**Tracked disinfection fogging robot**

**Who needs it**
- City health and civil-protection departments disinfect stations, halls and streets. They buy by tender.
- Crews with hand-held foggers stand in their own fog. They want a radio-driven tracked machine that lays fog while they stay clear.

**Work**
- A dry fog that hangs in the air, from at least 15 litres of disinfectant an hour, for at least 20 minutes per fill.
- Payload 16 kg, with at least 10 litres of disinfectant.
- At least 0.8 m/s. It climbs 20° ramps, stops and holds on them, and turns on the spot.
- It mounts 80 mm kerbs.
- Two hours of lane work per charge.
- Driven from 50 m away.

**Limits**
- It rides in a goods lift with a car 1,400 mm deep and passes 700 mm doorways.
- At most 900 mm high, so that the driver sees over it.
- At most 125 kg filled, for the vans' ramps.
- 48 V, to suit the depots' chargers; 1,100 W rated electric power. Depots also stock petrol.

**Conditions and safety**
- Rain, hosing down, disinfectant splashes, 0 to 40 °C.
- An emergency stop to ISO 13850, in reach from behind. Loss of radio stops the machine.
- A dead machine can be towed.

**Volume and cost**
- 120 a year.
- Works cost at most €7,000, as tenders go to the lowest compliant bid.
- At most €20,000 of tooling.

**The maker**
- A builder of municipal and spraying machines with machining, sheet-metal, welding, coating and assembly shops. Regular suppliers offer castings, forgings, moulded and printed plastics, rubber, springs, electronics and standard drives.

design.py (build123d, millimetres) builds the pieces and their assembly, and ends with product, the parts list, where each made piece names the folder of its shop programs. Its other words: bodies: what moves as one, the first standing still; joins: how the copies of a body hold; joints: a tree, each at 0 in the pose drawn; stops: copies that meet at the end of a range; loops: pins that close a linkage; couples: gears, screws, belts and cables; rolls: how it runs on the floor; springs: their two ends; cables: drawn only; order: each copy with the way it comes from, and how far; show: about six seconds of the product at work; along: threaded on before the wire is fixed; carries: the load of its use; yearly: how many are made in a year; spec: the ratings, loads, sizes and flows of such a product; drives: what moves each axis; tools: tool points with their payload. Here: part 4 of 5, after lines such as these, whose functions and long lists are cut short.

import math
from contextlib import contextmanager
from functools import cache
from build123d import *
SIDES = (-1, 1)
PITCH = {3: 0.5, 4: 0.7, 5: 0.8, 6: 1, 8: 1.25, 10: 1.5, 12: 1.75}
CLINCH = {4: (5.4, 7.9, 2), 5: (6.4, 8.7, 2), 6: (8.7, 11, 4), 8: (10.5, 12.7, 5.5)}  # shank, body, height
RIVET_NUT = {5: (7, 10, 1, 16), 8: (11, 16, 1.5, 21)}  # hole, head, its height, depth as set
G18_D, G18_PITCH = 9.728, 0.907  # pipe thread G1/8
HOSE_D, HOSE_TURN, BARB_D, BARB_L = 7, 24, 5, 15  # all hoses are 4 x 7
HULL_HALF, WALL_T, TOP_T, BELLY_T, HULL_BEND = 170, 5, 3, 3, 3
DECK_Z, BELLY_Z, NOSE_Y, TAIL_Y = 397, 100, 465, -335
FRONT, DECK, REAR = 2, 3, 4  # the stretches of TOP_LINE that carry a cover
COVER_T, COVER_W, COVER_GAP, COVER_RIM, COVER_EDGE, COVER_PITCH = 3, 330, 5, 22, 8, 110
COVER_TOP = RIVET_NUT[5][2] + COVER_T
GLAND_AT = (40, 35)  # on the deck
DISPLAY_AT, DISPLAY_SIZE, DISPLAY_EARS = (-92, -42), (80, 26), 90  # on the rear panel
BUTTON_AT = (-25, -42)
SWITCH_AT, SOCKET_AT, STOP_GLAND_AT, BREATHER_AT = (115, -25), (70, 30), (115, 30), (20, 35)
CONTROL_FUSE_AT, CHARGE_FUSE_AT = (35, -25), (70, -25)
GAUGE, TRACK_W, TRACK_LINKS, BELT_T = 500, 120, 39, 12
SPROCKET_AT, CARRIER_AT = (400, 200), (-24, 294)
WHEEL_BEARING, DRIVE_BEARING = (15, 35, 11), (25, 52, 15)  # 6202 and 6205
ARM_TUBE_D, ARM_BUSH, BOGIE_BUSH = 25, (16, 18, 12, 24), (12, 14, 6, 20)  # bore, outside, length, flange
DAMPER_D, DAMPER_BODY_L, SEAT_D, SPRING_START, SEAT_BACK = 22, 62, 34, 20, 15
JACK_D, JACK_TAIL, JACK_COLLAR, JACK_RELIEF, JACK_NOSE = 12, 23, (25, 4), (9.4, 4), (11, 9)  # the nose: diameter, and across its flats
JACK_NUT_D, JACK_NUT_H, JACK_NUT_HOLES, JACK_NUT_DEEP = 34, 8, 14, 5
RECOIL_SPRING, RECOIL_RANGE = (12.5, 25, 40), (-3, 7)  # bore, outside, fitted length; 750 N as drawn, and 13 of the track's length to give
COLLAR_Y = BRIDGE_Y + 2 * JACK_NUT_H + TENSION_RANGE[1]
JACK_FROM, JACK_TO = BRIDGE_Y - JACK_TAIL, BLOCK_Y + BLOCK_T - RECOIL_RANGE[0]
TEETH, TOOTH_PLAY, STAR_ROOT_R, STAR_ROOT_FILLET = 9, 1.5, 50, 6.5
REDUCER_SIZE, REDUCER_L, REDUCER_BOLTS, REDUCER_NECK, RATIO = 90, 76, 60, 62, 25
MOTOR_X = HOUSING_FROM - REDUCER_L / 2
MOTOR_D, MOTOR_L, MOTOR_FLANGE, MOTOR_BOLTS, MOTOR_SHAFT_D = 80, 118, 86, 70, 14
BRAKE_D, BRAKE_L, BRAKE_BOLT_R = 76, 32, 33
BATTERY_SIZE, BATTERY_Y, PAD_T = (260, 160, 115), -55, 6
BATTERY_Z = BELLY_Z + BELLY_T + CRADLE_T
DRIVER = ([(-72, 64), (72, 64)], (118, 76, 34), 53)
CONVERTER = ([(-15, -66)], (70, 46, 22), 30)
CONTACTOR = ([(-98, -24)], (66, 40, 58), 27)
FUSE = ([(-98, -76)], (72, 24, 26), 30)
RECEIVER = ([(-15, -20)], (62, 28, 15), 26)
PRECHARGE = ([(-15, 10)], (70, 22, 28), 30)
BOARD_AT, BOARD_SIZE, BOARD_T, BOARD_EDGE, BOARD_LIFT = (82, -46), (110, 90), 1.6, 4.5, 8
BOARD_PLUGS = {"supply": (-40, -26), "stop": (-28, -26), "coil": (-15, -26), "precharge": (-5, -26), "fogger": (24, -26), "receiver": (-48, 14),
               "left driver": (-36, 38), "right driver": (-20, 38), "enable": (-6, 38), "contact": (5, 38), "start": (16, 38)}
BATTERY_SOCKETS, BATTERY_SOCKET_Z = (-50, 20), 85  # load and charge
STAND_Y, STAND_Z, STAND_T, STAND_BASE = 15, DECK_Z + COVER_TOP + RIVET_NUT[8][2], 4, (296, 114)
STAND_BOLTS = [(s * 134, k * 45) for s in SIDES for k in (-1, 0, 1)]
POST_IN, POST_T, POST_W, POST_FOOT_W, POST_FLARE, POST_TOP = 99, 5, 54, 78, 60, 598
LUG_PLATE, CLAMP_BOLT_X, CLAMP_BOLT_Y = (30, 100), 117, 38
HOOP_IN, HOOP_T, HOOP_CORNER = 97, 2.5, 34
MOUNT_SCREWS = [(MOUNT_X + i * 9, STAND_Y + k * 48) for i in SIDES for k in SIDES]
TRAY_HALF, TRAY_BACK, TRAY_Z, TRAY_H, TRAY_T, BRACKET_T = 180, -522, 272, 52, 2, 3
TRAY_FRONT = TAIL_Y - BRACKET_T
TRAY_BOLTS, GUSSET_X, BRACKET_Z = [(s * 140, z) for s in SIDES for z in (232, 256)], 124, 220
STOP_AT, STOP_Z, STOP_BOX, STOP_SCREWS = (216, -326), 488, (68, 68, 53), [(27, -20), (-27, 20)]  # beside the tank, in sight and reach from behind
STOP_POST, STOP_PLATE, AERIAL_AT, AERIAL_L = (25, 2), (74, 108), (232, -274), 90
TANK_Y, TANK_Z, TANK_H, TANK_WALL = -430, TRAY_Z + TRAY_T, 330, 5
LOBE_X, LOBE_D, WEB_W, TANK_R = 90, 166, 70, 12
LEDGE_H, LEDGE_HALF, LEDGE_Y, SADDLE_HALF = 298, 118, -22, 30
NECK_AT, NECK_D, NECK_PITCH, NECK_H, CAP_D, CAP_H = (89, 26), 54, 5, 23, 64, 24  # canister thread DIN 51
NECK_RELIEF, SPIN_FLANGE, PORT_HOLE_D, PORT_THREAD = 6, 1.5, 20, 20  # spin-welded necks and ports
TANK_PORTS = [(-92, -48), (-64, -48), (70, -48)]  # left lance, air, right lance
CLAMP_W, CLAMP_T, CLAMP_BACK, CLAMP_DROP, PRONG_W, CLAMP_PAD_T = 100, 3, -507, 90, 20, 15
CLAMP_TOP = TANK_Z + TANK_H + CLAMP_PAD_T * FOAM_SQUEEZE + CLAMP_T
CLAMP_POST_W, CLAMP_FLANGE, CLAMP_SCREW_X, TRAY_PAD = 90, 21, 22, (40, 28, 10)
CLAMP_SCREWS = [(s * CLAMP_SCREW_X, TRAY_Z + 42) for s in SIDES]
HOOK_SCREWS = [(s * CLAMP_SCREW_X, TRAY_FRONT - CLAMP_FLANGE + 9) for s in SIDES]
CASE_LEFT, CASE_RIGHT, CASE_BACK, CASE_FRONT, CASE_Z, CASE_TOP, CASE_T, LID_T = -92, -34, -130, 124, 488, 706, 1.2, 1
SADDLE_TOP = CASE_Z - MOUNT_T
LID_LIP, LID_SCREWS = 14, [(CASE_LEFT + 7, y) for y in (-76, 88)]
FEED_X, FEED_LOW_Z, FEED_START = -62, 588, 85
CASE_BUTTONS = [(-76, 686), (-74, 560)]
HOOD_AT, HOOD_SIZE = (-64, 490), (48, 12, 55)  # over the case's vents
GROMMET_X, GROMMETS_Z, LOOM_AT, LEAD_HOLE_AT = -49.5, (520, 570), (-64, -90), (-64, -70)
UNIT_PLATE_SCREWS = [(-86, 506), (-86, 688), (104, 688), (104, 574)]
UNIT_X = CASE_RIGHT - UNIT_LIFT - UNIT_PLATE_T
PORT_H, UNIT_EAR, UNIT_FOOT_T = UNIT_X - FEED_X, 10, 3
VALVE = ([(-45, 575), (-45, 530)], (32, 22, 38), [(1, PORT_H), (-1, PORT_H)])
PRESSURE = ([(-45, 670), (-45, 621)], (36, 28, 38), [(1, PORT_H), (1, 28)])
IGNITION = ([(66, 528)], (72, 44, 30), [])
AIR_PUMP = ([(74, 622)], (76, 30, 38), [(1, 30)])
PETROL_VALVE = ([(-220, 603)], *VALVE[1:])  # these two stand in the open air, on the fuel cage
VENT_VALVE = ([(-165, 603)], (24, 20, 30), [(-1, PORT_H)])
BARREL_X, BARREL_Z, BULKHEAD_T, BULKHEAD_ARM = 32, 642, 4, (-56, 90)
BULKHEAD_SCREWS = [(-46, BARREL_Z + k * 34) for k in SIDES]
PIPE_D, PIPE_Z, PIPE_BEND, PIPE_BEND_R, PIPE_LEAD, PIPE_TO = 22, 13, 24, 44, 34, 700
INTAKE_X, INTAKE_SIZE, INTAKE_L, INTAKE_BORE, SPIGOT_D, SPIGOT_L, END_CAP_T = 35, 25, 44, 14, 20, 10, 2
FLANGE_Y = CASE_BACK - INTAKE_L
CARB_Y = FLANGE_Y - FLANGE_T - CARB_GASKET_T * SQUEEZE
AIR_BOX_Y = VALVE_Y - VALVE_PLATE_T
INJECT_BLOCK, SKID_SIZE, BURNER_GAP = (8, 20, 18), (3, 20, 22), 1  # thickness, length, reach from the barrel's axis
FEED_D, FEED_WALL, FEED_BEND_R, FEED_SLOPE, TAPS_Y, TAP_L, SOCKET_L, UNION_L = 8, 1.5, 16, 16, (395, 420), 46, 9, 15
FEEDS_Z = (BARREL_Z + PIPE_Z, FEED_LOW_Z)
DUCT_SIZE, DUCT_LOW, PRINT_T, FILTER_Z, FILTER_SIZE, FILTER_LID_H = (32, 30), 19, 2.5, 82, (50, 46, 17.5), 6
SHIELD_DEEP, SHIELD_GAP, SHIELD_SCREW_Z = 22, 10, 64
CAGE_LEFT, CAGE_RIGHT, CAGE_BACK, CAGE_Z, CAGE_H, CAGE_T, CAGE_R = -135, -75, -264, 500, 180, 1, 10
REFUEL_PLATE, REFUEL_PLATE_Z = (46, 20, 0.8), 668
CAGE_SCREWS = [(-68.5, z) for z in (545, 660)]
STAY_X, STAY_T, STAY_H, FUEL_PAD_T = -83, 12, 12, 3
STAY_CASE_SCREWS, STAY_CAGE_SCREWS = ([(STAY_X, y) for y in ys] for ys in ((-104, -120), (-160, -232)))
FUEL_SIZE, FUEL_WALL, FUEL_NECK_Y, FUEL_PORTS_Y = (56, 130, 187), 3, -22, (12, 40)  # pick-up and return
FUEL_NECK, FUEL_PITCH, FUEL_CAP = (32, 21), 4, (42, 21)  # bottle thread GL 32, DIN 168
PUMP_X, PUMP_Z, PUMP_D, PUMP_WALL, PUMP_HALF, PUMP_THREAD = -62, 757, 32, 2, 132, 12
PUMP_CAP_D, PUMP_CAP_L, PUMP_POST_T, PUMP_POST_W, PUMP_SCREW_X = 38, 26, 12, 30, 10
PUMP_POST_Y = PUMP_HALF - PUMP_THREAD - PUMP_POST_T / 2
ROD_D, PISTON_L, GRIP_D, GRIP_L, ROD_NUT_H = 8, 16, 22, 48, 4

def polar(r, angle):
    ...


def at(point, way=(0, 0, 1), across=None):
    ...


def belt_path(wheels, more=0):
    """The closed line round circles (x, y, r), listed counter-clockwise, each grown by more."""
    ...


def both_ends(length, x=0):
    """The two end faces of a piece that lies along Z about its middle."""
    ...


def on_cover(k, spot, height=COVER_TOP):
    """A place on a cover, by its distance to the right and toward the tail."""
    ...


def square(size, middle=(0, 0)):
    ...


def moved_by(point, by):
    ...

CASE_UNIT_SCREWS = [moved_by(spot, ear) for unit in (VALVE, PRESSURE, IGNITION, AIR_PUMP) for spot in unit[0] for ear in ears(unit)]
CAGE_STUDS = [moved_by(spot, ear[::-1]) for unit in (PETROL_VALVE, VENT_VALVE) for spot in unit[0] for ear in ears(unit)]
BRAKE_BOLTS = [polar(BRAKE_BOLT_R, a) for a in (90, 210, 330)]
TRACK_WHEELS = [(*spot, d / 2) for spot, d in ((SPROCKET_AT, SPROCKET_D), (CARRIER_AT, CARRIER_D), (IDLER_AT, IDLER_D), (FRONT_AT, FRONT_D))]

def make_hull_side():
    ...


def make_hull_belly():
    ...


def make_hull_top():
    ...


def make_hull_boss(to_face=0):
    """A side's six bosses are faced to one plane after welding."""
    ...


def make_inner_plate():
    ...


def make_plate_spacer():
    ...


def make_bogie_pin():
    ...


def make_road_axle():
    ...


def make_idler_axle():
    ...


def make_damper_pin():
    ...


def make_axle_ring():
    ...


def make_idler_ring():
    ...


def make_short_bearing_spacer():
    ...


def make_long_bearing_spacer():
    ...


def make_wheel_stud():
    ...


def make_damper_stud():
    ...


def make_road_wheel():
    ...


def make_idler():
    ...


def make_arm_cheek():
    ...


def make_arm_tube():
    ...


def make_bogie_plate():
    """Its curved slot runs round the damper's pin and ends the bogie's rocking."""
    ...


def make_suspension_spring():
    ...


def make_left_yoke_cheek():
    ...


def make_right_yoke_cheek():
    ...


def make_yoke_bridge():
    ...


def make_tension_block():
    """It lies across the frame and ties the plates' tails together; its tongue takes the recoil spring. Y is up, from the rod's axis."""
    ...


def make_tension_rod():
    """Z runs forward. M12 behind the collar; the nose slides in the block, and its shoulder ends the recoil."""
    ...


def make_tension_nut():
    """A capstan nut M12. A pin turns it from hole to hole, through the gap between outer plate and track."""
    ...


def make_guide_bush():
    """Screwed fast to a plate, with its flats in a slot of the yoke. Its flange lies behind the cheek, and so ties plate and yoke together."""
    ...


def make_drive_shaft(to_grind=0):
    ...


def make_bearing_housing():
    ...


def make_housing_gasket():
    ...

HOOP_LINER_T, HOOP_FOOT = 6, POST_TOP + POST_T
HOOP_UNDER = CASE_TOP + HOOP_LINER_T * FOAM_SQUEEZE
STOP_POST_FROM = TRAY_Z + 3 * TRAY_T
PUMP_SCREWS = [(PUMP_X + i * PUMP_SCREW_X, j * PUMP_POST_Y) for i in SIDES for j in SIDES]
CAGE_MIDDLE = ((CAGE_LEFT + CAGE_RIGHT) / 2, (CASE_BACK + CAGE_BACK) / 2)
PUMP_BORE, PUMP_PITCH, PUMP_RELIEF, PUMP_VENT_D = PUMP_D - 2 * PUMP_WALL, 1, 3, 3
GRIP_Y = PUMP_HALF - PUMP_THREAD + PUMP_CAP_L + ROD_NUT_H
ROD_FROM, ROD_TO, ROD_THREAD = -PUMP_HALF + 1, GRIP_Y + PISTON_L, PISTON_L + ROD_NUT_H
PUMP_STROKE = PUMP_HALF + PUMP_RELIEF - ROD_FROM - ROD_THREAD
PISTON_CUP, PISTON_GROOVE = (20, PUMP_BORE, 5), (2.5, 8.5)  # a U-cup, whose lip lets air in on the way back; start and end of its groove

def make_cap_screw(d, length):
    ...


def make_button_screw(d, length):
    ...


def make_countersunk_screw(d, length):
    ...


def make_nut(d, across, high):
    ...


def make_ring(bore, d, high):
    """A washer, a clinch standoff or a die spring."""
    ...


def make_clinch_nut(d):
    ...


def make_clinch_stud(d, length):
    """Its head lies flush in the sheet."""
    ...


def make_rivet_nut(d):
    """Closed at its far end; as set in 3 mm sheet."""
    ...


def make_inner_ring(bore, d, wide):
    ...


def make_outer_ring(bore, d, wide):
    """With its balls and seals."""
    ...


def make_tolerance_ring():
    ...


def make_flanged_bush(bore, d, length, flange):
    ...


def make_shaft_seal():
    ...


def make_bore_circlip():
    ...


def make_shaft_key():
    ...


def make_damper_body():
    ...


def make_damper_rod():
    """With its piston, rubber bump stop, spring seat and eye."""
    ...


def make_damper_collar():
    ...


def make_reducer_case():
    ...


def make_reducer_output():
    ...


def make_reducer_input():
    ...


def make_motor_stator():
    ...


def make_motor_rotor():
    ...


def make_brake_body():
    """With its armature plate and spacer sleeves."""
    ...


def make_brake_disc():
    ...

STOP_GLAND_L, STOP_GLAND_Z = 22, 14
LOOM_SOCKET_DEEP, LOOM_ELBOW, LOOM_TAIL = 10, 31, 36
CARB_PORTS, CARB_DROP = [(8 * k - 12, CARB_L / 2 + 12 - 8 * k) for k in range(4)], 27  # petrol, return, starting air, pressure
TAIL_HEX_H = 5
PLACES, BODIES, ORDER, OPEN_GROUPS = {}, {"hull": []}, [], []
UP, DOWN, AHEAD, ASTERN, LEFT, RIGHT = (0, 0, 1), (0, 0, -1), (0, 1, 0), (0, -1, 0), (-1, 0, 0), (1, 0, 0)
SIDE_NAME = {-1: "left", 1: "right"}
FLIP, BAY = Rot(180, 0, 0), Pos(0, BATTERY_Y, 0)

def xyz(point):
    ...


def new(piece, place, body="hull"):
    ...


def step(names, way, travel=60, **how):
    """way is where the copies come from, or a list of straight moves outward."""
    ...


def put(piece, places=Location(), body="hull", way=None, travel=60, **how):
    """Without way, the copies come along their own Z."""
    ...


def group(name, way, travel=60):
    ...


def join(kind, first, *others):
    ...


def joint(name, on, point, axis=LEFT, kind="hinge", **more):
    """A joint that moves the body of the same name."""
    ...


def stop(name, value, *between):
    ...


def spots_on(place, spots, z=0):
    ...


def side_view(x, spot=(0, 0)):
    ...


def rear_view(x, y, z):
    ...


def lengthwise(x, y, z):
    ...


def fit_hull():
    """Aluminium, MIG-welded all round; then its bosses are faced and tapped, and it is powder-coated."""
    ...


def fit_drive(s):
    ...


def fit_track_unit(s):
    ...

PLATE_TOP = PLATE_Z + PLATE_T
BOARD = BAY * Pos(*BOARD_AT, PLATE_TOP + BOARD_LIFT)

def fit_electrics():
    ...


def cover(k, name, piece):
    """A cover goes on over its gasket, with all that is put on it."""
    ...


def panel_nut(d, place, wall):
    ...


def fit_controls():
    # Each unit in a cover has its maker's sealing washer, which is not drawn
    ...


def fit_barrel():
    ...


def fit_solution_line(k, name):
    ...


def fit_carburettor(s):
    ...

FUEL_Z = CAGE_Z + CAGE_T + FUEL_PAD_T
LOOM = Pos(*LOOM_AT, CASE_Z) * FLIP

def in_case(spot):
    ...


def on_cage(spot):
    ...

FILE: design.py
def fit_fogger():
    case = put("Fogger case")
    join("weld", case, put("Vent hood", Pos(HOOD_AT[0], CASE_FRONT, HOOD_AT[1]), way=AHEAD))
    front, back = lambda spot, h=0: lengthwise(spot[0], CASE_FRONT + h, spot[1]), lambda spot, h=0: rear_view(spot[0], CASE_BACK - h, spot[1])
    sideways = lambda x, y, z: [(x, y, z), (-90, 0, 0)]
    for piece, places, way in (("Clinch nut M4", spots_on(Location(), LID_SCREWS, CASE_Z + CASE_T), (0, 0, 5)), ("Clinch nut M4", [Pos(*spot, CASE_TOP - CASE_T) * FLIP for spot in LID_SCREWS], (0, 0, -5)),
                               ("Clinch nut M5", [front(spot, -CASE_T) * FLIP for spot in BULKHEAD_SCREWS], (0, -5, 0)), ("Clinch nut M5", [back(spot, -CASE_T) * FLIP for spot in BULKHEAD_SCREWS], (0, 5, 0)),
                               ("Clinch nut M4", [back(spot, -CASE_T) * FLIP for spot in CAGE_SCREWS], (0, 5, 0)), ("Clinch nut M6", spots_on(Location(), MOUNT_SCREWS, CASE_Z + CASE_T), (0, 0, 10)),
                               ("Clinch nut M5", spots_on(Location(), STAY_CASE_SCREWS, CASE_Z + CASE_T), (0, 0, 5))):
        join("press", case, *put(piece, places, way=sideways(*way)))
    join("press", case, *put("Standoff M4x10", [at((CASE_RIGHT, *spot), LEFT) for spot in UNIT_PLATE_SCREWS], way=RIGHT))
    put("Grommet", [*(back((GROMMET_X, z)) for z in GROMMETS_Z), Pos(*LEAD_HOLE_AT, CASE_TOP)])
    put("Pump post", [rear_view(PUMP_X, k * PUMP_POST_Y, PUMP_Z) for k in SIDES], way=UP)
    put("Button screw M4x10", [Pos(*spot, CASE_TOP - CASE_T) * FLIP for spot in PUMP_SCREWS], travel=250)
    put("Cage stay", side_view(STAY_X), way=DOWN)
    put("Button screw M5x16", [Pos(*spot, CASE_Z - STAY_H) * FLIP for spot in STAY_CASE_SCREWS])
    put("Unit plate", side_view(UNIT_X), way=LEFT, travel=80)
    put("Button screw M4x10", [in_case(spot) for spot in UNIT_PLATE_SCREWS], travel=80)
    put("Loom socket", LOOM)
    put("Panel nut M20", Pos(*LOOM_AT, CASE_Z + CASE_T), way=sideways(0, 0, 12))
    for piece, spot in zip(("Green button", "Red button"), CASE_BUTTONS):
        put(piece, front(spot))
        put("Panel nut M12", front(spot, -CASE_T) * FLIP, way=sideways(0, -22, 0))
    for piece, unit in (("Solenoid valve", VALVE), ("Pressure switch", PRESSURE), ("Ignition module", IGNITION), ("Air pump", AIR_PUMP)):
        put(piece, [in_case(spot) for spot in unit[0]], travel=80)
    put("Button screw M4x8", [in_case(spot) * Pos(0, 0, UNIT_FOOT_T) for spot in CASE_UNIT_SCREWS], travel=80)
    with group("barrel", RIGHT, 100):
        fit_barrel()
    put("Button screw M5x10", [end(spot, BULKHEAD_T) for end in (front, back) for spot in BULKHEAD_SCREWS])
    for k, name in enumerate(("Upper", "Lower")):
        fit_solution_line(k, name)
    for s in SIDES:
        fit_carburettor(s)
    shield = rear_view(BARREL_X, AIR_BOX_Y - DUCT_SIZE[1] - SHIELD_GAP, BARREL_Z)
    put("Carburettor shield", shield)
    put("Tapping screw 3.5x9.5", spots_on(shield, [(s * INTAKE_X, SHIELD_SCREW_Z) for s in SIDES], PRINT_T))
    with group("fuel cage", LEFT, 100):  # TIG-welded
        floor = put("Cage floor")
        join("press", floor, *put("Clinch stud M4x10", [side_view(CAGE_RIGHT - CAGE_T, spot) for spot in CAGE_STUDS], way=LEFT, travel=80))
        cage = put("Fuel cage", way=LEFT, travel=100)
        join("weld", cage, floor)
        join("glue", cage, put("Refuelling plate", rear_view(CAGE_MIDDLE[0] + 5, CAGE_BACK, REFUEL_PLATE_Z)))
        for piece, unit in (("Solenoid valve", PETROL_VALVE), ("Vent valve", VENT_VALVE)):
            put(piece, on_cage(unit[0][0]))
        put("Lock nut M4", [side_view(CAGE_RIGHT + UNIT_FOOT_T, spot) for spot in CAGE_STUDS])
    put("Button screw M4x6", [back(spot, CAGE_T) for spot in CAGE_SCREWS])
    put("Button screw M5x10", spots_on(Location(), STAY_CAGE_SCREWS, CAGE_Z + CAGE_T), travel=220)
    pad = put("Fuel tank pad", Pos(CAGE_MIDDLE[0] - 1, CAGE_MIDDLE[1], CAGE_Z + CAGE_T), travel=220)
    join("glue", floor, pad)
    with group("fuel tank", UP, 260):
        tank = Pos(*CAGE_MIDDLE, FUEL_Z)
        shell, ports = put("Fuel tank", tank), [tank * Pos(0, y, FUEL_SIZE[2]) for y in FUEL_PORTS_Y]
        join("rests", shell, pad)
        join("weld", shell, put("Fuel neck", tank * Pos(0, FUEL_NECK_Y, FUEL_SIZE[2])), *put("Tank port", ports))  # spin-welded
        for piece, port in zip(("Fuel lance", "Air tail"), ports):
            put(piece, port * Pos(0, 0, SPIN_FLANGE), travel=200)
        put("Fuel cap", tank * Pos(0, FUEL_NECK_Y, FUEL_SIZE[2] + FUEL_NECK[1] - FUEL_CAP[1] + 3))


def fit_pump():
    axis = lambda y: lengthwise(PUMP_X, y, PUMP_Z)
    put("Pump barrel", axis(0), travel=300)
    with group("pump end", ASTERN, 20):
        end = axis(PUMP_THREAD - PUMP_HALF) * FLIP
        put("Pump end cap", end)
        put("Check valve", end * Pos(0, 0, PUMP_CAP_L))
    with group("pump rod", AHEAD, 300):
        put("Pump rod", axis(ROD_FROM), "pump")
        inner_nut = put("Thin nut M8", axis(ROD_FROM + PISTON_L), "pump", ASTERN)
        put("Pump piston", axis(ROD_FROM), "pump", ASTERN)
        cup = put("Piston cup", axis(ROD_FROM + PISTON_GROOVE[1]) * FLIP, "pump")
    cap = put("Pump guide cap", axis(PUMP_HALF - PUMP_THREAD))
    outer_nut = put("Thin nut M8", axis(GRIP_Y - ROD_NUT_H), "pump")
    put("Pump grip", axis(GRIP_Y), "pump")
    joint("pump", "hull", axis(0).position, AHEAD, "slide", range=[0, PUMP_STROKE], holds_by=[cup, "Pump barrel-1"])
    stop("pump", 0, outer_nut, cap)
    stop("pump", PUMP_STROKE, inner_nut, cap)

def fit_stand():
    """MIG-welded."""
    base = put("Stand base", Pos(0, 0, STAND_Z))
    posts = put("Post", [side_view(s * (POST_IN + POST_T / 2), (STAND_Y, STAND_Z + STAND_T)) for s in SIDES], way=UP)
    saddle = put("Saddle", Pos(0, 0, SADDLE_TOP - STAND_T), travel=150)
    join("weld", saddle, *posts, put("Barrel rest", rear_view(BARREL_X, STAND_Y, SADDLE_TOP), way=UP, travel=150))
    for s, post in zip(SIDES, posts):
        join("weld", post, base, put("Post lug", at((0, STAND_Y, POST_TOP), UP, (s, 0, 0))))
    put("Mount plate", Pos(0, 0, SADDLE_TOP), travel=150)
    with group("fogger", UP, 200):
        fit_fogger()
    put("Button screw M6x12", [Pos(*spot, SADDLE_TOP - STAND_T) * FLIP for spot in MOUNT_SCREWS], travel=100)
    with group("hoop", UP, 200):
        join("glue", put("Hoop", Pos(0, STAND_Y, 0)), put("Hoop liner", Pos(0, STAND_Y, HOOP_UNDER - HOOP_LINER_T), way=DOWN, travel=130))
    bolts = [(i * CLAMP_BOLT_X, STAND_Y + j * CLAMP_BOLT_Y) for i in SIDES for j in SIDES]
    put("Cap screw M6x16", spots_on(Location(), bolts, HOOP_FOOT + HOOP_T))
    put("Lock nut M6", [Pos(*spot, POST_TOP) * FLIP for spot in bolts])
    fit_pump()
    put("Case lid", way=AHEAD, travel=270)
    put("Button screw M4x6", [*spots_on(Location(), LID_SCREWS, CASE_TOP + LID_T), *(Pos(*spot, CASE_Z - LID_T) * FLIP for spot in LID_SCREWS)], travel=15)


def fit_deck():
    with cover(DECK, "Deck", "Deck") as deck:
        join("crimp", deck, *put("Rivet nut M8", spots_on(Location(), STAND_BOLTS, DECK_Z + COVER_TOP)))
        put("Cable gland", on_cover(DECK, GLAND_AT))
        panel_nut(20, on_cover(DECK, GLAND_AT), COVER_T)
    with group("stand", UP, 100):
        fit_stand()
    put("Button screw M8x20", spots_on(Location(), STAND_BOLTS, STAND_Z + STAND_T), travel=100)
    put("Loom plug", LOOM, travel=15)


TANK = Pos(0, TANK_Y, TANK_Z)
STOP_LID, AERIAL = Pos(*STOP_AT, STOP_Z + STOP_BOX[2]), Pos(*AERIAL_AT, STOP_Z)


def fit_tray():
    with group("tray", ASTERN, 150):  # MIG-welded
        tray, back = put("Tray"), put("Tray back", rear_view(0, TAIL_Y, 0), way=AHEAD)
        join("weld", tray, back)
        for gusset in put("Tray gusset", [side_view(s * GUSSET_X) for s in SIDES], way=DOWN, travel=80):
            join("weld", gusset, tray, back)
        post = put("Stop post", Pos(TRAY_HALF + STOP_POST[0] / 2, TRAY_FRONT - STOP_POST[0] / 2, STOP_POST_FROM), way=RIGHT)
        join("weld", post, tray, put("Stop plate", Pos(0, 0, STOP_Z - BRACKET_T)))
        join("press", tray, *put("Clinch nut M6", [rear_view(x, TRAY_FRONT - TRAY_T, z) for x, z in CLAMP_SCREWS]))
        pad_z = TRAY_Z + TRAY_H - 4 - TRAY_PAD[1] / 2
        join("glue", tray, *put("Tray pad", [face(s * LOBE_X, y, pad_z) for face, y in ((rear_view, TRAY_FRONT - TRAY_T), (lengthwise, TRAY_BACK + TRAY_T)) for s in SIDES]))
        with group("clamp post", AHEAD):
            join("press", put("Clamp post"), *put("Clinch nut M6", [Pos(*spot, CLAMP_TOP - 2 * CLAMP_T) * FLIP for spot in HOOK_SCREWS]))
        put("Button screw M6x12", [lengthwise(x, TRAY_FRONT + CLAMP_T, z) for x, z in CLAMP_SCREWS])
        pair = step([new("Stop button body", STOP_LID), new("Stop button head", STOP_LID, "stop button")], UP)
        put("Button screw M4x10", [Pos(*moved_by(STOP_AT, spot), STOP_Z - BRACKET_T) * FLIP for spot in STOP_SCREWS])
        joint("stop button", "hull", STOP_LID.position, DOWN, "slide", range=[0, 5], holds_by=pair)
        put("Aerial", AERIAL)
        panel_nut(12, AERIAL, BRACKET_T)
    put("Hexagon bolt M8x16", [rear_view(x, TRAY_FRONT, z) for x, z in TRAY_BOLTS], travel=200)


def fit_tank():
    with group("solution tank", UP, 360):  # necks and ports are spin-welded
        necks = [(s * NECK_AT[0], NECK_AT[1]) for s in SIDES]
        join("weld", put("Solution tank", TANK), *put("Tank neck", spots_on(TANK, necks, TANK_H)), *put("Tank port", spots_on(TANK, TANK_PORTS, LEDGE_H)))
        for piece, spot in zip(("Solution lance", "Air tail", "Solution lance"), TANK_PORTS):
            put(piece, TANK * Pos(*spot, LEDGE_H + SPIN_FLANGE), travel=340)
        put("Tank cap", spots_on(TANK, necks, TANK_H + NECK_H - CAP_H + 3))
    with group("tank clamp", UP, 120):
        join("glue", put("Tank clamp"), put("Clamp pad", Pos(0, TANK_Y + 20, CLAMP_TOP - CLAMP_T - CLAMP_PAD_T), way=DOWN))
    put("Button screw M6x12", spots_on(Location(), HOOK_SCREWS, CLAMP_TOP))


def fit_robot():
    # Screws without a lock nut get threadlocker; pipe threads, and screws that pass into the hull, get thread sealant; neither is listed
    fit_hull()
    for s in SIDES:
        fit_drive(s)
    for s in SIDES:
        fit_track_unit(s)
    fit_electrics()
    with cover(REAR, "Rear", "Rear panel"):
        fit_controls()
    with cover(FRONT, "Front", "Front cover"):
        pass
    fit_deck()
    fit_tray()
    fit_tank()


fit_robot()

# Pieces

BLACK, GOLD, BLUE, NYLON = "#17181a paint", "#b89b56 brass", "#1f3fb0 plastic", "#222326 plastic"
STEEL, STAINLESS, ALUMINIUM, SHEET_ALUMINIUM = "mild steel S235", "stainless steel 304", "aluminium 6061-T6", "aluminium 5052-H32"
MADE = [
    (STEEL, BLACK, "Left yoke cheek, Right yoke cheek, Arm cheek, Arm tube, Stand base, Post, Post lug, Saddle, Barrel rest, Hoop, Tray, Tray back, Tray gusset, Stop post, Stop plate"),
    (STEEL, "zinc steel", "Battery strap, Axle ring, Idler ring, Damper sleeve, Tension nut"),
    ("steel C45", "zinc steel", "Bogie pin, Road axle, Idler axle, Damper pin, Wheel stud, Damper stud, Tension rod, Sprocket hub"),
    ("alloy steel 42CrMo4", "steel", "Drive shaft"),
    ("spring steel", BLACK, "Suspension spring"),
    (SHEET_ALUMINIUM, BLACK, "Hull belly, Hull side, Hull top, Front cover, Deck, Rear panel, Clamp post, Tank clamp"),
    ("aluminium 7075-T6", "dark grey aluminium", "Plate spacer"),
    (SHEET_ALUMINIUM, "aluminium", "Battery cradle, Electronics plate, Unit plate, Mount plate"),
    (ALUMINIUM, BLACK, "Hull boss, Cage stay, Inner plate, Outer plate, Bogie plate, Bearing housing, Sprocket cap, Hub cap, Yoke bridge, Tension block"),
    (ALUMINIUM, GOLD, "Pump post, Pump barrel, Pump guide cap, Pump end cap"),
    (ALUMINIUM, "aluminium", "Valve plate, Diaphragm keeper, Short bearing spacer, Long bearing spacer"),
    ("PA6", NYLON, "Road wheel, Carrier roller, Front wheel, Idler, Sprocket disc, Sprocket star"),
    ("acetal (POM)", NYLON, "Pump piston, Pump grip"),
    (STAINLESS, GOLD, "Fogger case, Vent hood, Case lid, Fuel cage, Cage floor, Chamber shroud, Barrel guard"),
    (STAINLESS, "chrome", "Outlet sleeve"),
    (STAINLESS, "stainless steel", "Refuelling plate, Guide bush, Pump rod, Front bulkhead, Rear bulkhead, Cooling jacket, Barrel tube, Guard ring, Jacket flange, Jacket seat, Intake, Intake flange"),
    ("stainless steel 316", "stainless steel", "Chamber, Chamber cap, Chamber cone, Upper resonator, Lower resonator, Injector block, Pipe skid"),
    ("stainless steel 316", "stainless steel", "Metering nozzle, Upper feed pipe, Lower feed pipe, Upper injector pipe, Lower injector pipe"),
    ("rubber EPDM", "black rubber", "Housing gasket"),
    ("rubber NBR", "black rubber", "Fuel tank pad"),
    ("foam", "black foam", "Front gasket, Deck gasket, Rear gasket, Battery pad, Tray pad, Clamp pad, Hoop liner"),  # closed-cell EPDM, the liner silicone sponge
    ("rubber FKM", "black rubber", "Carburettor gasket, Valve gasket"),
    ("PTFE", "white plastic", "Diaphragm"),
    ("foam", "dark grey foam", "Air filter"),
    ("HDPE", "#eeecf4 plastic", "Solution tank, Fuel tank, Tank neck, Fuel neck, Tank port"),
    ("PA12", BLUE, "Air box, Filter lid, Carburettor shield"),
    ("FR4", "green plastic", "Control board"),
]
PIECES = {name: {"folder": name.lower().replace(" ", "_"), "material": material, "finish": finish} for material, finish, names in MADE for name in names.split(", ")}


def thread(male, d, place, length, pitch=None):
    """It runs down from a place."""
    return {"male": male, "d": d, "pitch": pitch or PITCH[d], "from": xyz(place.position), "to": xyz((place * Pos(0, 0, -length)).position)}


def bought(name, material, finish, grams, *threads):
    return {"bought": name, "material": material, "finish": finish, "grams": grams, **({"threads": list(threads)} if threads else {})}


Z = lambda z: Pos(0, 0, z)
STANDARDS = {"Cap screw": "ISO4762", "Button screw": "ISO7380", "Countersunk screw": "ISO10642", "Hexagon bolt": "ISO4017", "Tapping screw": "TAPPING", "Nut": "ISO4032", "Thin nut": "ISO4035", "Lock nut": "ISO10511",
             "Clinch nut": "CLINCH", "Clinch stud": "STUD", "Standoff": "STANDOFF"}
for name in PLACES:
    kind, _, size = name.rpartition(" ")
    if kind in STANDARDS:
        PIECES[name] = {"bought": f"{STANDARDS[kind]} {size}", "finish": "blackened steel" if kind in ("Cap screw", "Countersunk screw") else "zinc steel"}
        if kind == "Button screw":
            PIECES[name].update(material="stainless steel A2", finish="stainless steel")
for name in ("Clinch nut M4", "Clinch nut M5", "Clinch nut M6", "Standoff M4x10", "Clinch stud M4x10"):  # the kind made for the 304 sheet of case and cage
    PIECES[name].update(material="hardened stainless steel", finish="stainless steel")

REDUCER = "right-angle hypoid reducer 25:1, hollow output 25, 90 N m"
MOTOR = "brushless motor 48 V 500 W 3000 rpm, 1.6 N m, Hall sensors"
BRAKE = "spring-applied brake 2 N m, 24 V, bore 10, 76 x 32"
DAMPER = "oil damper 119 eye to eye, 29 stroke, with bump stop and spring collar"
STOP_BUTTON = "emergency stop box 68 x 68, IP65, latching 40 mm mushroom, two NC contacts, with gland"
MAIN_SWITCH = "rotary main switch 22 mm, 60 V 10 A"
TAP = "ball valve for 8 mm pipe, compression ends, stainless steel, PTFE seats"
G18 = lambda length: thread(True, G18_D, Z(0), length, G18_PITCH)
PANEL_NUTS = {12: (14, 2, 1), 16: (19, 2.5, 1), 20: (24, 3, 1.5), 22: (26, 4, 1.5)}
PIECES.update({
    "Track": bought("corded rubber track 120 wide, 39 links, 2072 long at the cords", "rubber", "#1b1b1c rubber", 4900),
    **{f"Bearing {kind} {ring} ring": {"bought": f"BEARING {kind}"} for kind in (6202, 6205) for ring in ("inner", "outer")},  # all sealed, 2RS
    **{f"Rivet nut M{d}": {**bought(f"closed-end rivet nut M{d}, flat head, for 3 mm sheet, zinc-nickel steel", "mild steel", "zinc steel", grams, thread(False, d, Z(-TOP_T - high), deep - TOP_T - high - 1.5)), "set": True}
       for (d, (hole, head, high, deep)), grams in zip(RIVET_NUT.items(), (3, 9))},
    "Clinch nut M8": bought("self-clinching nut M8, steel", "mild steel", "zinc steel", 3.5, thread(False, 8, Z(CLINCH[8][2]), CLINCH[8][2] + 0.9)),
    "Large washer M6": bought("large or penny washer ISO7093 M6, 18 x 1.6, zinc steel", "mild steel", "zinc steel", 2.8),
    "Large washer M8": bought("large or penny washer ISO7093 M8, 24 x 2, zinc steel", "mild steel", "zinc steel", 6.2),
    **{f"Panel nut M{d}": bought(f"thin panel nut M{d}x{pitch}, hexagon {across}, {high} thick, brass", "brass", "nickel", round(0.0065 * (across ** 2 - d ** 2) * high, 1), thread(False, d, Z(high), high, pitch))
       for d, (across, high, pitch) in PANEL_NUTS.items()},
    "Board standoff": bought("brass board pillar M3, 8 high, male and female", "brass", "brass", 1.7, thread(True, 3, Z(0), 6), thread(False, 3, Z(BOARD_LIFT), 6)),
    "Tolerance ring": bought("tolerance ring 35 x 37 x 10, waves 1.3 high when free, stainless spring steel", "stainless steel", "stainless steel", 3),
    "Arm bush": bought("flanged plain bush 16 x 18 x 12, flange 24, plastic", "acetal (POM)", "dark grey plastic", 1.2),
    "Bogie bush": bought("flanged plain bush 12 x 14 x 6, flange 20, plastic", "acetal (POM)", "dark grey plastic", 0.6),
    "Recoil spring": bought("die spring ISO 10243 heavy, 25 x 12.5, 44 free, 187 N/mm, 13 stroke", "spring steel", "blackened steel", 62),
    "Damper body": bought(DAMPER, "aluminium", "black paint", 60, thread(True, DAMPER_D, Z(SPRING_START + 10), 16, 1)),
    "Damper rod": bought(DAMPER, "steel", "steel", 55),
    "Damper collar": bought(DAMPER, "aluminium", "black paint", 7, thread(False, DAMPER_D, Z(SPRING_START), 5, 1)),
    "Bore circlip": {**bought("bore circlip DIN 472 52 x 2, groove 55 x 2.15", "spring steel", "blackened steel", 8.8), "flexible": True},
    "Shaft seal": bought("rotary shaft seal 25 x 40 x 7, type AS, nbr", "rubber NBR", "black rubber", 11.8),
    "Piston cup": bought("pneumatic piston U-cup 20 x 28 x 5, nbr", "rubber NBR", "black rubber", 1.4),
    "Shaft key": bought("parallel key DIN6885 A 8 x 7 x 50, steel C45", "steel C45", "steel", 21),
    "Reducer case": bought(REDUCER, "aluminium", "grey paint", 1700, *[thread(False, 6, at((-REDUCER_NECK, *spot), LEFT), 11) for spot in square(MOTOR_BOLTS)]),
    "Reducer output": bought(REDUCER, "steel", "steel", 400),
    "Reducer input": bought(REDUCER, "steel", "steel", 110),
    "Motor stator": bought(MOTOR, "aluminium", "black paint", 1700, *[thread(False, 4, at((*spot, -MOTOR_L), DOWN), 11) for spot in BRAKE_BOLTS]),
    "Motor rotor": bought(MOTOR, "steel", "steel", 800),
    "Brake body": bought(BRAKE, "steel", "zinc steel", 600),
    "Brake disc": bought(BRAKE, "steel", "steel", 50),
    "Battery": bought("lithium-ion battery pack 48 V 20 Ah 70 A with protection board, thermistor and diode-blocked charge port", "ABS", "#2a62b8 plastic", 6500),
    "Motor driver": bought("brushless motor driver 48 V, 15 A rated, 30 A peak, with settable limit of supply current and 24 V brake output", "aluminium", "black paint", 320),
    "Converter": bought("DC converter 48 V to 12 V 10 A", "aluminium", "aluminium", 120),
    "Contactor": bought("DC contactor 60 V 100 A, coil 12 V, with auxiliary contact", "PA6", "black plastic", 190),
    "Precharge relay": bought("precharge relay 60 V with 47 ohm 25 W resistor, coil 12 V", "PA6", "black plastic", 50),
    "Fuse holder": bought("fuse holder with 70 A 58 V fuse", "PA6", "black plastic", 45),
    "Panel fuse": bought("panel fuse holder 16 mm, IP67, with 5 A 80 V DC fuse", "PA6", "black plastic", 14, thread(True, 16, Z(0), 10, 1)),
    "Receiver": bought("radio receiver 2.4 GHz, 5 V, SBUS with fail-safe", "ABS", "black plastic", 20),
    "Battery display": bought("battery gauge LCD 48 V, panel mount", "ABS", "#c9ced4 plastic", 30),
    "Stop button body": bought(STOP_BUTTON, "ABS", "yellow plastic", 135, *[thread(False, 4, at((*spot, -STOP_BOX[2]), DOWN), 9) for spot in STOP_SCREWS]),
    "Stop button head": bought(STOP_BUTTON, "PA6", "red plastic", 14),
    "Main switch body": bought(MAIN_SWITCH, "PA6", "black plastic", 40, thread(True, 22, Z(0), 13, 1.5)),
    "Main switch knob": bought(MAIN_SWITCH, "PA6", "black plastic", 6),
    "Charge socket": bought("circular panel socket 16 mm, 3 shrouded contacts, 10 A, IP68", "PA6", "black plastic", 10, thread(True, 16, Z(0), 10, 1), thread(True, 16, Z(11), 7, 1)),
    "Charge cap": bought("sealing screw cap on a tether, for a 16 mm circular socket, IP68", "PA6", "black plastic", 3, thread(False, 16, Z(11), 7, 1)),
    **{f"{colour} button": bought("sealed push button 12 mm, 24 V 2 A", "PA6", f"{colour.lower()} plastic", 6, thread(True, 12, Z(0), 10, 1)) for colour in ("Green", "Red")},
    "Aerial": bought("dipole aerial 2.4 GHz, panel mount", "ABS", "black plastic", 20, thread(True, 12, Z(0), 10, 1)),
    "Breather": bought("membrane vent M12, IP67", "PA6", "black plastic", 3, thread(True, 12, Z(0), 10, 1)),
    "Loom socket": bought("circular panel socket 20 mm, 12 pins, 5 A, IP67", "PA6", "black plastic", 14, thread(True, 20, Z(0), 9, 1.5), thread(True, 20, Z(13), 9, 1)),
    "Loom plug": bought("angled circular plug 20 mm, 12 pins, 5 A, IP67", "PA6", "black plastic", 28, thread(False, 20, Z(13), 9, 1)),
    "Cable gland": bought("nylon gland M20, 10 mm bore, with a seal to suit its cables, IP68", "PA6", "black plastic", 10, thread(True, 20, Z(0), 10, 1.5)),
    "Grommet": bought("rubber grommet for a 20 mm hole, 20 x 17, 1.2 mm panel", "rubber", "black rubber", 1),
    "Solenoid valve": bought("solenoid valve 12 V 5 W, IP65, normally closed, stainless steel and FKM", "stainless steel", "stainless steel", 110),
    "Vent valve": bought("solenoid air valve 12 V 2 W, IP65, normally open to the air, stainless steel and FKM", "stainless steel", "stainless steel", 50),
    "Ignition module": bought("ignition module 12 V 1.5 A, IP65, two outputs 15 kV", "ABS", "black plastic", 140),
    "Air pump": bought("diaphragm air pump 12 V 12 W, IP65, with check valve, 15 l/min", "ABS", "black plastic", 190),
    "Pressure switch": bought("pressure switch 0.15 bar, 12 V, IP65, self-bleeding, with check valve and 0.4 bar relief behind it", "PA6", "grey plastic", 45),
    "Carburettor": bought("diaphragm carburettor for pulse-jet foggers, 14 mm bore, with primer bulb and return", "PA6-GF30", BLUE, 90),
    "Spark plug": bought("spark plug M10 x 1 with cap, 1.8 gap", "steel", "black rubber", 35, thread(True, 10, Z(0), 6.4, 1)),
    "Tap body": bought(TAP, "stainless steel", "stainless steel", 45),
    "Tap lever": bought(TAP, "stainless steel", "#1c2038 plastic", 8),
    "Pipe union": bought("compression union G1/8 for 8 mm pipe, stainless steel", "stainless steel", "stainless steel", 16, G18(7)),
    "Hose adapter": bought("compression adapter from 8 mm pipe to 4 mm hose, stainless steel", "stainless steel", "stainless steel", 14),
    "Check valve": bought("air check valve G1/8 with tail for 4 mm hose, brass", "brass", "nickel", 14, G18(7)),
    "Air tail": bought("bulkhead hose tail G1/8 x 20, hose 4 mm, stainless steel", "stainless steel", "stainless steel", 19, G18(PORT_THREAD)),
    "Solution lance": bought("suction lance G1/8, 290 long, with strainer, stainless steel", "stainless steel", "stainless steel", 54, G18(PORT_THREAD)),
    "Fuel lance": bought("fuel pick-up G1/8, 180 long, with filter, brass", "brass", "nickel", 40, G18(PORT_THREAD)),
    "Tank cap": bought("canister cap DIN 51, 54 x 5, with EPDM seal", "HDPE", "#f0581c plastic", 16, thread(False, NECK_D, Z(CAP_H - 3), CAP_H - 3, NECK_PITCH)),
    "Fuel cap": bought("vented bottle cap GL 32, 32 x 4, with NBR seal", "HDPE", "black plastic", 7, thread(False, FUEL_NECK[0], Z(FUEL_CAP[1] - 3), FUEL_CAP[1] - 3, FUEL_PITCH)),
})
# Threads of made pieces
PLANNED_THREADS = {
    **{name: [thread(True, d, Z(high), high - SPIN_FLANGE - NECK_RELIEF, pitch)] for name, (d, high), pitch in (("Tank neck", (NECK_D, NECK_H), NECK_PITCH), ("Fuel neck", FUEL_NECK, FUEL_PITCH))},
    "Tension rod": [thread(True, JACK_D, Z(JACK_FROM) * FLIP, COLLAR_Y - JACK_RELIEF[1] - JACK_FROM)],
    "Tension nut": [thread(False, JACK_D, Z(JACK_NUT_H), JACK_NUT_H)],
    "Pump barrel": [thread(True, PUMP_D, end, PUMP_THREAD + 1, PUMP_PITCH) for end in both_ends(2 * PUMP_HALF)],
    **{f"Pump {name} cap": [thread(False, PUMP_D, Z(PUMP_THREAD), PUMP_THREAD, PUMP_PITCH)] for name in ("guide", "end")},
    "Pump rod": [thread(True, 8, Z((ROD_TO - ROD_FROM) / 2) * end, ROD_THREAD) for end in both_ends(ROD_TO - ROD_FROM)],
    "Pump piston": [thread(False, 8, Z(PISTON_L), PISTON_L)],
    "Pump grip": [thread(False, 8, FLIP, PISTON_L + 2)],
    "Metering nozzle": [thread(True, 6, Z(0), INJECT_BLOCK[0] - 1)],
    "Injector block": [thread(False, 6, Pos(0, PIPE_Z, INJECT_BLOCK[0]), INJECT_BLOCK[0])],
}
for name, threads in PLANNED_THREADS.items():
    PIECES[name]["threads"] = threads

# Electrics
# 48 V: lithium-ion pack, 20 Ah, 70 A. Plus runs through the 70 A fuse and the 100 A contactor (10 mm2) to both drivers (6 mm2 each); minus runs straight to them.
#   Each driver (15 A rated, 30 A peak, set to draw at most 9 A steadily from the pack) feeds its motor's phases and Hall sensors by one screened cable, and its brake (24 V, 0.5 A) by two cores.
#   The precharge relay fills the drivers' capacitors through 47 ohm before the contactor closes.
#   A 5 A panel fuse and the main switch feed the converter and the battery gauge.
#   The capped charge socket (4 A) goes through the other 5 A panel fuse to the pack's charge port, whose diode leaves its contacts dead.
# 12 V: converter, 10 A, to the control board's 5 A fuse. The stop button's first contact lies in the board's load rail: pressed, it drops the contactor,
#   shuts the valves and vents the tank. Its second breaks the drivers' enable line, so that they stop and close the brakes even if the contactor sticks.
#   Outputs behind a 1 A fuse: contactor coil 0.3 A, precharge relay 0.1 A. Behind 3 A: ignition 1.5 A, air pump 1 A. Behind 2 A: each burner's solution
#   valve 0.4 A, and the petrol valve 0.4 A with the tank's vent valve 0.2 A. Inputs: start button, the fogger's two buttons, the contactor's auxiliary
#   contact, and each burner's own pressure switch: at a flame-out it shuts that burner's solution, and the petrol if the burner doesn't light again.
# 5 V: regulator on the board, 0.2 A, for its controller, the receiver and the drivers' speed, direction and enable inputs.
# Routes inside hull and case
CABLES = []
RED, DARK, GREY, CLEAR_HOSE, PETROL_HOSE = "red plastic", "black rubber", "grey plastic", "#b9bcc0 plastic", "#8a2a22 plastic"


def cable(d, finish, *corners):
    """A cable or hose along straight runs, bent round each corner."""
    points = [Vector(tuple(p)) for p in corners]
    ways = [(b - a).normalized() for a, b in zip(points, points[1:])]
    through = [(points[0], ways[0])]
    for p, before, after in zip(points[1:], ways, ways[1:]):
        bite = 3.3 * d * math.tan(math.radians(before.get_angle(after)) / 2)
        through += [(p - before * bite, before), (p + after * bite, after)]
    through.append((points[-1], ways[-1]))
    CABLES.append({"d": d, "finish": finish, "through": [["hull", xyz(p), xyz(way)] for p, way in through]})


def arch(d, finish, start, end, z):
    """From one upright terminal up to z and down to another."""
    cable(d, finish, start, (*start[:2], z), (*end[:2], z), end)


def terminal(unit, x=0, y=0, more=0, k=0):
    spots, size, _ = unit
    return spots[k][0] + x, BATTERY_Y + spots[k][1] + y, PLATE_TOP + size[2] + more


def plug(name):
    return tuple((BOARD * Pos(*BOARD_PLUGS[name], BOARD_T)).position)


def behind_panel(spot, deep, x=0, y=0):
    return (on_cover(REAR, spot) * Pos(x, y, -deep)).position


def to_panel(d, finish, start, z, spot, deep, x=0):
    """From an upright terminal to the back of a unit in the rear panel."""
    cable(d, finish, start, (*start[:2], z), behind_panel(spot, deep + 20, x), behind_panel(spot, deep, x))


def from_battery(d, finish, x, back, z, end):
    y, low = BATTERY_Y - BATTERY_SIZE[1] / 2 - 10, BATTERY_Z + BATTERY_SOCKET_Z
    cable(d, finish, (x, y, low), (x, y - back, low), (x, y - back, z), (*end[:2], z), end)


def wire_hull():
    load, charge = BATTERY_SOCKETS
    driver = lambda k, x, row: terminal(DRIVER, x, row * (DRIVER[1][1] / 2 - 6), 8, k)
    from_battery(6.5, RED, load - 9, 26, 296, terminal(FUSE, -17))
    arch(6.5, RED, terminal(FUSE, 17), terminal(CONTACTOR, 10), 326)
    for k, s in enumerate(SIDES):
        arch(5, RED, terminal(CONTACTOR, -10), driver(k, -32, -1), 328 + 14 * k)
        from_battery(5, DARK, load + 6 * k, 26, 308 + 7 * k, driver(k, -20, -1))
        arch(4, GREY, plug(f"{SIDE_NAME[s]} driver"), driver(k, 28, -1), 304)
        tail = SPROCKET_AT[0] - REDUCER_NECK - MOTOR_L
        arch(9, DARK, driver(k, s * 20, 1), (s * MOTOR_X, tail + 28, SPROCKET_AT[1] + MOTOR_D / 2 + 8), 320)
        arch(4, DARK, driver(k, -s * 25, 1), (s * MOTOR_X, tail - 20, SPROCKET_AT[1] + BRAKE_D / 2), 302)
        arch(2.5, RED, terminal(CONTACTOR, s * 10), terminal(PRECHARGE, s * 6 - 12), 318)
    to_panel(2.5, RED, terminal(FUSE), 284, CONTROL_FUSE_AT, 40, -4)
    cable(2.5, RED, behind_panel(CONTROL_FUSE_AT, 40, 4), behind_panel(CONTROL_FUSE_AT, 72, 4), behind_panel(SWITCH_AT, 72, -5), behind_panel(SWITCH_AT, 45, -5))
    to_panel(2.5, RED, terminal(CONVERTER, -23, -16), 280, SWITCH_AT, 45, 5)
    from_battery(2.5, DARK, load + 12, 20, 278, terminal(CONVERTER, -23, -4))
    to_panel(3, GREY, terminal(CONVERTER, -23, 10), 322, DISPLAY_AT, 16)
    arch(5, GREY, terminal(CONVERTER, 23, -10), plug("supply"), 288)
    to_panel(3, GREY, plug("start"), 347, BUTTON_AT, 18)
    for name, y, z in (("coil", -13, 334), ("contact", 13, 350)):
        arch(3, GREY, plug(name), terminal(CONTACTOR, 0, y, -10), z)
    arch(3, GREY, plug("precharge"), terminal(PRECHARGE, 14), 296)
    arch(4, GREY, plug("receiver"), terminal(RECEIVER, 14), 276)
    low = BATTERY_Z + BATTERY_SOCKET_Z
    cable(5, GREY, (charge, BATTERY_Y - BATTERY_SIZE[1] / 2 - 10, low), (charge, -175, low), behind_panel(CHARGE_FUSE_AT, 62, 3), behind_panel(CHARGE_FUSE_AT, 40, 3))
    cable(5, GREY, behind_panel(CHARGE_FUSE_AT, 40, -3), behind_panel(CHARGE_FUSE_AT, 58, -3), behind_panel(SOCKET_AT, 58), behind_panel(SOCKET_AT, 16))
    # The stop button's four cores and the aerial's lead leave the hull by one gland.
    box = (STOP_LID * Pos(-STOP_BOX[0] / 2 - STOP_GLAND_L, 0, STOP_GLAND_Z - STOP_BOX[2])).position
    through = lambda x: [behind_panel(STOP_GLAND_AT, deep, x) for deep in (-48, 36)]
    for name, z in (("stop", 292), ("enable", 312)):
        cable(6, "yellow plastic", box, box + Vector(-24, 0, 0), *through(-1.9), (*plug(name)[:2], z), plug(name))
    foot, receiver = (AERIAL * Pos(0, 0, -12)).position, terminal(RECEIVER, -14)
    cable(3, DARK, foot, foot + Vector(0, 0, -20), *through(3), (*receiver[:2], 300), receiver)
    gland, start = on_cover(DECK, GLAND_AT).position, plug("fogger")
    end = (LOOM * Pos(LOOM_TAIL, 0, LOOM_ELBOW)).position
    cable(8, DARK, start, (*start[:2], 305), (gland.X, gland.Y, 360), (gland.X, gland.Y, end.Z), end)


def wire_fogger():
    free, split_at, high = CASE_LEFT + 3, (*LOOM_AT, CASE_Z + LOOM_SOCKET_DEEP), GROMMETS_Z[1]
    rise = split_at, (*LOOM_AT, CASE_Z + 19), (free, LOOM_AT[1], CASE_Z + 26)
    for spots, size, _ in (VALVE, PRESSURE, IGNITION, AIR_PUMP):
        for y, z in spots:
            cable(2.5, GREY, *rise, (free, y - 16, z), (UNIT_X - size[2], y, z))
    for x, z in CASE_BUTTONS:
        cable(2.5, GREY, *rise, (free, 75, z + 4), (x, 92, z), (x, CASE_FRONT - 18, z))
    x = GROMMET_X - 6.9
    for ((y, z),), size, _ in (PETROL_VALVE, VENT_VALVE):
        coil = CAGE_RIGHT + size[2] - 5
        cable(2.5, GREY, *rise, (free, -108, high), (x, -112, high), (x, CASE_BACK - 12, high), (coil, y + 24, z - 20), (coil, y + size[1] / 2 - 0.5, z))
    for s in SIDES:  # high-tension leads
        (y, z), x, hole_y, run = IGNITION[0][0], LEAD_HOLE_AT[0] - 4 + s * 2.7, LEAD_HOLE_AT[1], CASE_TOP - 15
        top = BARREL_X + s * INTAKE_X, FLANGE_Y + INTAKE_L / 2, BARREL_Z + INTAKE_SIZE / 2 + 44
        start, over = (x - 4, y - IGNITION[1][0] / 2, z + 12), CASE_TOP + 22 + s
        cable(5, DARK, start, (x - 4, 13, z + 12), (x - 4, 13, run), (x + 4, hole_y, run), (x + 4, hole_y, over), (*top[:2], over), top)


def tail_of(place, unit, k=0, n=0):
    """The tip of a unit's n-th hose tail, and the point ahead of it where a hose can turn a right angle."""
    spots, size, tails = unit
    end, height = tails[n]
    return [(place(spots[k]) * Pos(end * (size[0] / 2 + BARB_L + more), 0, height)).position for more in (0, HOSE_TURN)]


def lay_hoses():
    # Each hose end has a clip, and hoses that meet do so in a tee; neither is drawn
    hose, (low, high) = lambda finish, *corners: cable(HOSE_D, finish, *corners), GROMMETS_Z
    port = lambda s, k: (BARREL_X + s * INTAKE_X + CARB_PORTS[k][0], CARB_Y - CARB_PORTS[k][1], BARREL_Z - CARB_DROP - BARB_L)
    lane = lambda z, angle, y: (GROMMET_X + polar(4.1, angle)[0], y, z + polar(4.1, angle)[1])  # three hoses share a grommet
    wall, tail_h = CASE_BACK + 3, TAIL_HEX_H + BARB_L
    # Two solution hoses and the air hose that presses the tank share a sleeve to the fogger.
    top = Vector(0, TANK_Y + 5, CLAMP_TOP + 53)
    for (x, y), finish, shift in zip(TANK_PORTS, (CLEAR_HOSE, CLEAR_HOSE, "#5f8fb4 plastic"), ((-4, 0, 2), (0, 0, -4), (4, 0, 2))):
        end, tip = top + Vector(shift), TANK_Z + LEDGE_H + SPIN_FLANGE + tail_h
        hose(finish, (x, TANK_Y + y, tip), (x, TANK_Y + y, tip + 27), end + Vector(x / 4, -34, 8), end)
    cable(16, DARK, top, (0, -300, CLAMP_TOP + 5), (-20, -305, 425), (GROMMET_X, -222, 425), (GROMMET_X, -165, low), (GROMMET_X, wall, low))
    # Solution: through a valve and an S of slack, which takes the burner's growth, to each feed pipe.
    for k, (angle, turn_y) in enumerate(((120, -102), (240, -112))):
        (inlet, before), (outlet, after) = (tail_of(in_case, VALVE, k, n) for n in (0, 1))
        hose(CLEAR_HOSE, lane(low, angle, wall), lane(low, angle, turn_y), before + Vector(0, 12 * k, 0), inlet)
        y = after.Y + 11 * k
        hose(CLEAR_HOSE, outlet, (FEED_X, y, outlet.Z), (FEED_X, y, FEEDS_Z[k]), (FEED_X, FEED_START + SOCKET_L - UNION_L - BARB_L, FEEDS_Z[k]))
    # Chamber pressure: from each carburettor to its own switch, and behind their check valves to the tank and its vent valve.
    for k, (s, angle) in enumerate(zip(SIDES, (120, 240))):
        (inlet, before), (outlet, after), end = *(tail_of(in_case, PRESSURE, k, n) for n in (0, 1)), port(s, 3)
        hose(CLEAR_HOSE, end, (*end[:2], lane(high, angle, 0)[2]), lane(high, angle, end[1]), lane(high, angle, -102), before, inlet)
        hose(CLEAR_HOSE, outlet, after, (after.X, after.Y, 560), lane(low, 0, -104), lane(low, 0, wall))
    vent, under = tail_of(on_cage, VENT_VALVE)
    hose(CLEAR_HOSE, vent, under, (GROMMET_X, -176, low - 18))
    # Starting air: from the electric pump and the hand pump.
    (outlet, after), end = tail_of(in_case, AIR_PUMP), port(-1, 2)
    hose(DARK, outlet, after + Vector(0, 12, 0), (after.X, -22, 598), (after.X + 8, -72, 598), lane(high, 0, -112), lane(high, 0, end[1]), (*end[:2], high), end)
    y = PUMP_THREAD - PUMP_HALF - PUMP_CAP_L - tail_h
    hose(DARK, (PUMP_X, y, PUMP_Z), (PUMP_X, y - 22, PUMP_Z), (-42, y - 22, 700), (-42, y - 22, high + 3))
    # Petrol, all outside the case: from the pick-up through its valve, and from the primer bulbs back to the tank.
    pick_up, back = ((CAGE_MIDDLE[0], CAGE_MIDDLE[1] + y, FUEL_Z + FUEL_SIZE[2] + SPIN_FLANGE + tail_h) for y in FUEL_PORTS_Y)
    (inlet, _), (outlet, under) = (tail_of(on_cage, PETROL_VALVE, 0, n) for n in (0, 1))
    arch(HOSE_D, PETROL_HOSE, pick_up, tuple(inlet), pick_up[2] + HOSE_TURN)
    arch(HOSE_D, PETROL_HOSE, tuple(outlet), port(-1, 0), under.Z)
    end, riser = port(-1, 1), (FEED_X, -194)
    hose(PETROL_HOSE, end, (*end[:2], 556), (*riser, 556), (*riser, back[2] + HOSE_TURN), (*back[:2], back[2] + HOSE_TURN), back)
    for k, finish in enumerate((PETROL_HOSE, PETROL_HOSE, DARK)):
        arch(HOSE_D, finish, port(-1, k), port(1, k), port(1, k)[2] - HOSE_TURN)


wire_hull()
wire_fogger()
lay_hoses()

TURN = TEETH * belt_path(TRACK_WHEELS, BELT_T / 2).length / TRACK_LINKS  # the way for one turn of the sprockets
tracks = lambda left, right: {"left track": 360 * left, "right track": 360 * right, "roll": round(TURN * (left + right) / 2)}

if __name__ == "__main__":
    assembly = Compound(children=[
        PLACES["Hull belly"][0] * make_hull_belly(),  # Hull belly-1
        *[p * make_clinch_nut(8) for p in PLACES["Clinch nut M8"]],  # Clinch nut M8
        *[p * make_clinch_stud(6, 16) for p in PLACES["Clinch stud M6x16"]],  # Clinch stud M6x16
        *[p * make_hull_side() for p in PLACES["Hull side"]],  # Hull side
        PLACES["Hull top"][0] * make_hull_top(),  # Hull top-1
        *[p * make_hull_boss() for p in PLACES["Hull boss"]],  # Hull boss
        *[p * make_rivet_nut(5) for p in PLACES["Rivet nut M5"]],  # Rivet nut M5
        *[p * make_bearing_housing() for p in PLACES["Bearing housing"]],  # Bearing housing
        *[p * make_drive_shaft() for p in PLACES["Drive shaft"]],  # Drive shaft
        *[p * make_inner_ring(*DRIVE_BEARING) for p in PLACES["Bearing 6205 inner ring"]],  # Bearing 6205 inner ring
        *[p * make_outer_ring(*DRIVE_BEARING) for p in PLACES["Bearing 6205 outer ring"]],  # Bearing 6205 outer ring
        *[p * make_bore_circlip() for p in PLACES["Bore circlip"]],  # Bore circlip
        *[p * make_shaft_seal() for p in PLACES["Shaft seal"]],  # Shaft seal
        *[p * make_housing_gasket() for p in PLACES["Housing gasket"]],  # Housing gasket
        *[p * make_shaft_key() for p in PLACES["Shaft key"]],  # Shaft key
        *[p * make_reducer_case() for p in PLACES["Reducer case"]],  # Reducer case
        *[p * make_reducer_output() for p in PLACES["Reducer output"]],  # Reducer output
        *[p * make_reducer_input() for p in PLACES["Reducer input"]],  # Reducer input
        *[p * make_cap_screw(6, 90) for p in PLACES["Cap screw M6x90"]],  # Cap screw M6x90
        *[p * make_motor_stator() for p in PLACES["Motor stator"]],  # Motor stator
        *[p * make_motor_rotor() for p in PLACES["Motor rotor"]],  # Motor rotor
        *[p * make_cap_screw(6, 20) for p in PLACES["Cap screw M6x20"]],  # Cap screw M6x20
        *[p * make_button_screw(6, 20) for p in PLACES["Button screw M6x20"]],  # Button screw M6x20
        *[p * make_brake_body() for p in PLACES["Brake body"]],  # Brake body
        *[p * make_brake_disc() for p in PLACES["Brake disc"]],  # Brake disc

        *[p * make_cap_screw(4, 40) for p in PLACES["Cap screw M4x40"]],  # Cap screw M4x40
        *[p * make_inner_plate() for p in PLACES["Inner plate"]],  # Inner plate
        *[p * make_plate_spacer() for p in PLACES["Plate spacer"]],  # Plate spacer
        *[p * make_button_screw(8, 16) for p in PLACES["Button screw M8x16"]],  # Button screw M8x16
        *[p * make_wheel_stud() for p in PLACES["Wheel stud"]],  # Wheel stud
        *[p * make_damper_stud() for p in PLACES["Damper stud"]],  # Damper stud
        *[p * make_nut(12, 18, 10.8) for p in PLACES["Nut M12"]],  # Nut M12
        *[p * make_tension_block() for p in PLACES["Tension block"]],  # Tension block
        *[p * make_button_screw(8, 20) for p in PLACES["Button screw M8x20"]],  # Button screw M8x20
        *[p * make_right_yoke_cheek() for p in PLACES["Right yoke cheek"]],  # Right yoke cheek
        *[p * make_idler_axle() for p in PLACES["Idler axle"]],  # Idler axle
        *[p * make_yoke_bridge() for p in PLACES["Yoke bridge"]],  # Yoke bridge
        *[p * make_countersunk_screw(6, 20) for p in PLACES["Countersunk screw M6x20"]],  # Countersunk screw M6x20
        *[p * make_idler() for p in PLACES["Idler"]],  # Idler
        *[p * make_inner_ring(*WHEEL_BEARING) for p in PLACES["Bearing 6202 inner ring"]],  # Bearing 6202 inner ring
        *[p * make_outer_ring(*WHEEL_BEARING) for p in PLACES["Bearing 6202 outer ring"]],  # Bearing 6202 outer ring
        *[p * make_long_bearing_spacer() for p in PLACES["Long bearing spacer"]],  # Long bearing spacer
        *[p * make_axle_ring() for p in PLACES["Axle ring"]],  # Axle ring
        *[p * make_left_yoke_cheek() for p in PLACES["Left yoke cheek"]],  # Left yoke cheek
        *[p * make_guide_bush() for p in PLACES["Guide bush"]],  # Guide bush
        *[p * make_button_screw(6, 16) for p in PLACES["Button screw M6x16"]],  # Button screw M6x16
        *[p * make_idler_ring() for p in PLACES["Idler ring"]],  # Idler ring
        *[p * make_tension_rod() for p in PLACES["Tension rod"]],  # Tension rod
        *[p * make_tension_nut() for p in PLACES["Tension nut"]],  # Tension nut
        *[p * make_ring(*RECOIL_SPRING) for p in PLACES["Recoil spring"]],  # Recoil spring
        *[p * make_arm_tube() for p in PLACES["Arm tube"]],  # Arm tube
        *[p * make_arm_cheek() for p in PLACES["Arm cheek"]],  # Arm cheek
        *[p * make_flanged_bush(*ARM_BUSH) for p in PLACES["Arm bush"]],  # Arm bush
        *[p * make_bogie_plate() for p in PLACES["Bogie plate"]],  # Bogie plate
        *[p * make_flanged_bush(*BOGIE_BUSH) for p in PLACES["Bogie bush"]],  # Bogie bush
        *[p * make_road_axle() for p in PLACES["Road axle"]],  # Road axle
        *[p * make_road_wheel() for p in PLACES["Road wheel"]],  # Road wheel
        *[p * make_short_bearing_spacer() for p in PLACES["Short bearing spacer"]],  # Short bearing spacer
        *[p * make_tolerance_ring() for p in PLACES["Tolerance ring"]],  # Tolerance ring
        *[p * make_bogie_pin() for p in PLACES["Bogie pin"]],  # Bogie pin
        *[p * make_damper_body() for p in PLACES["Damper body"]],  # Damper body
        *[p * make_damper_rod() for p in PLACES["Damper rod"]],  # Damper rod
        *[p * make_suspension_spring() for p in PLACES["Suspension spring"]],  # Suspension spring
        *[p * make_damper_collar() for p in PLACES["Damper collar"]],  # Damper collar
        *[p * make_damper_pin() for p in PLACES["Damper pin"]],  # Damper pin
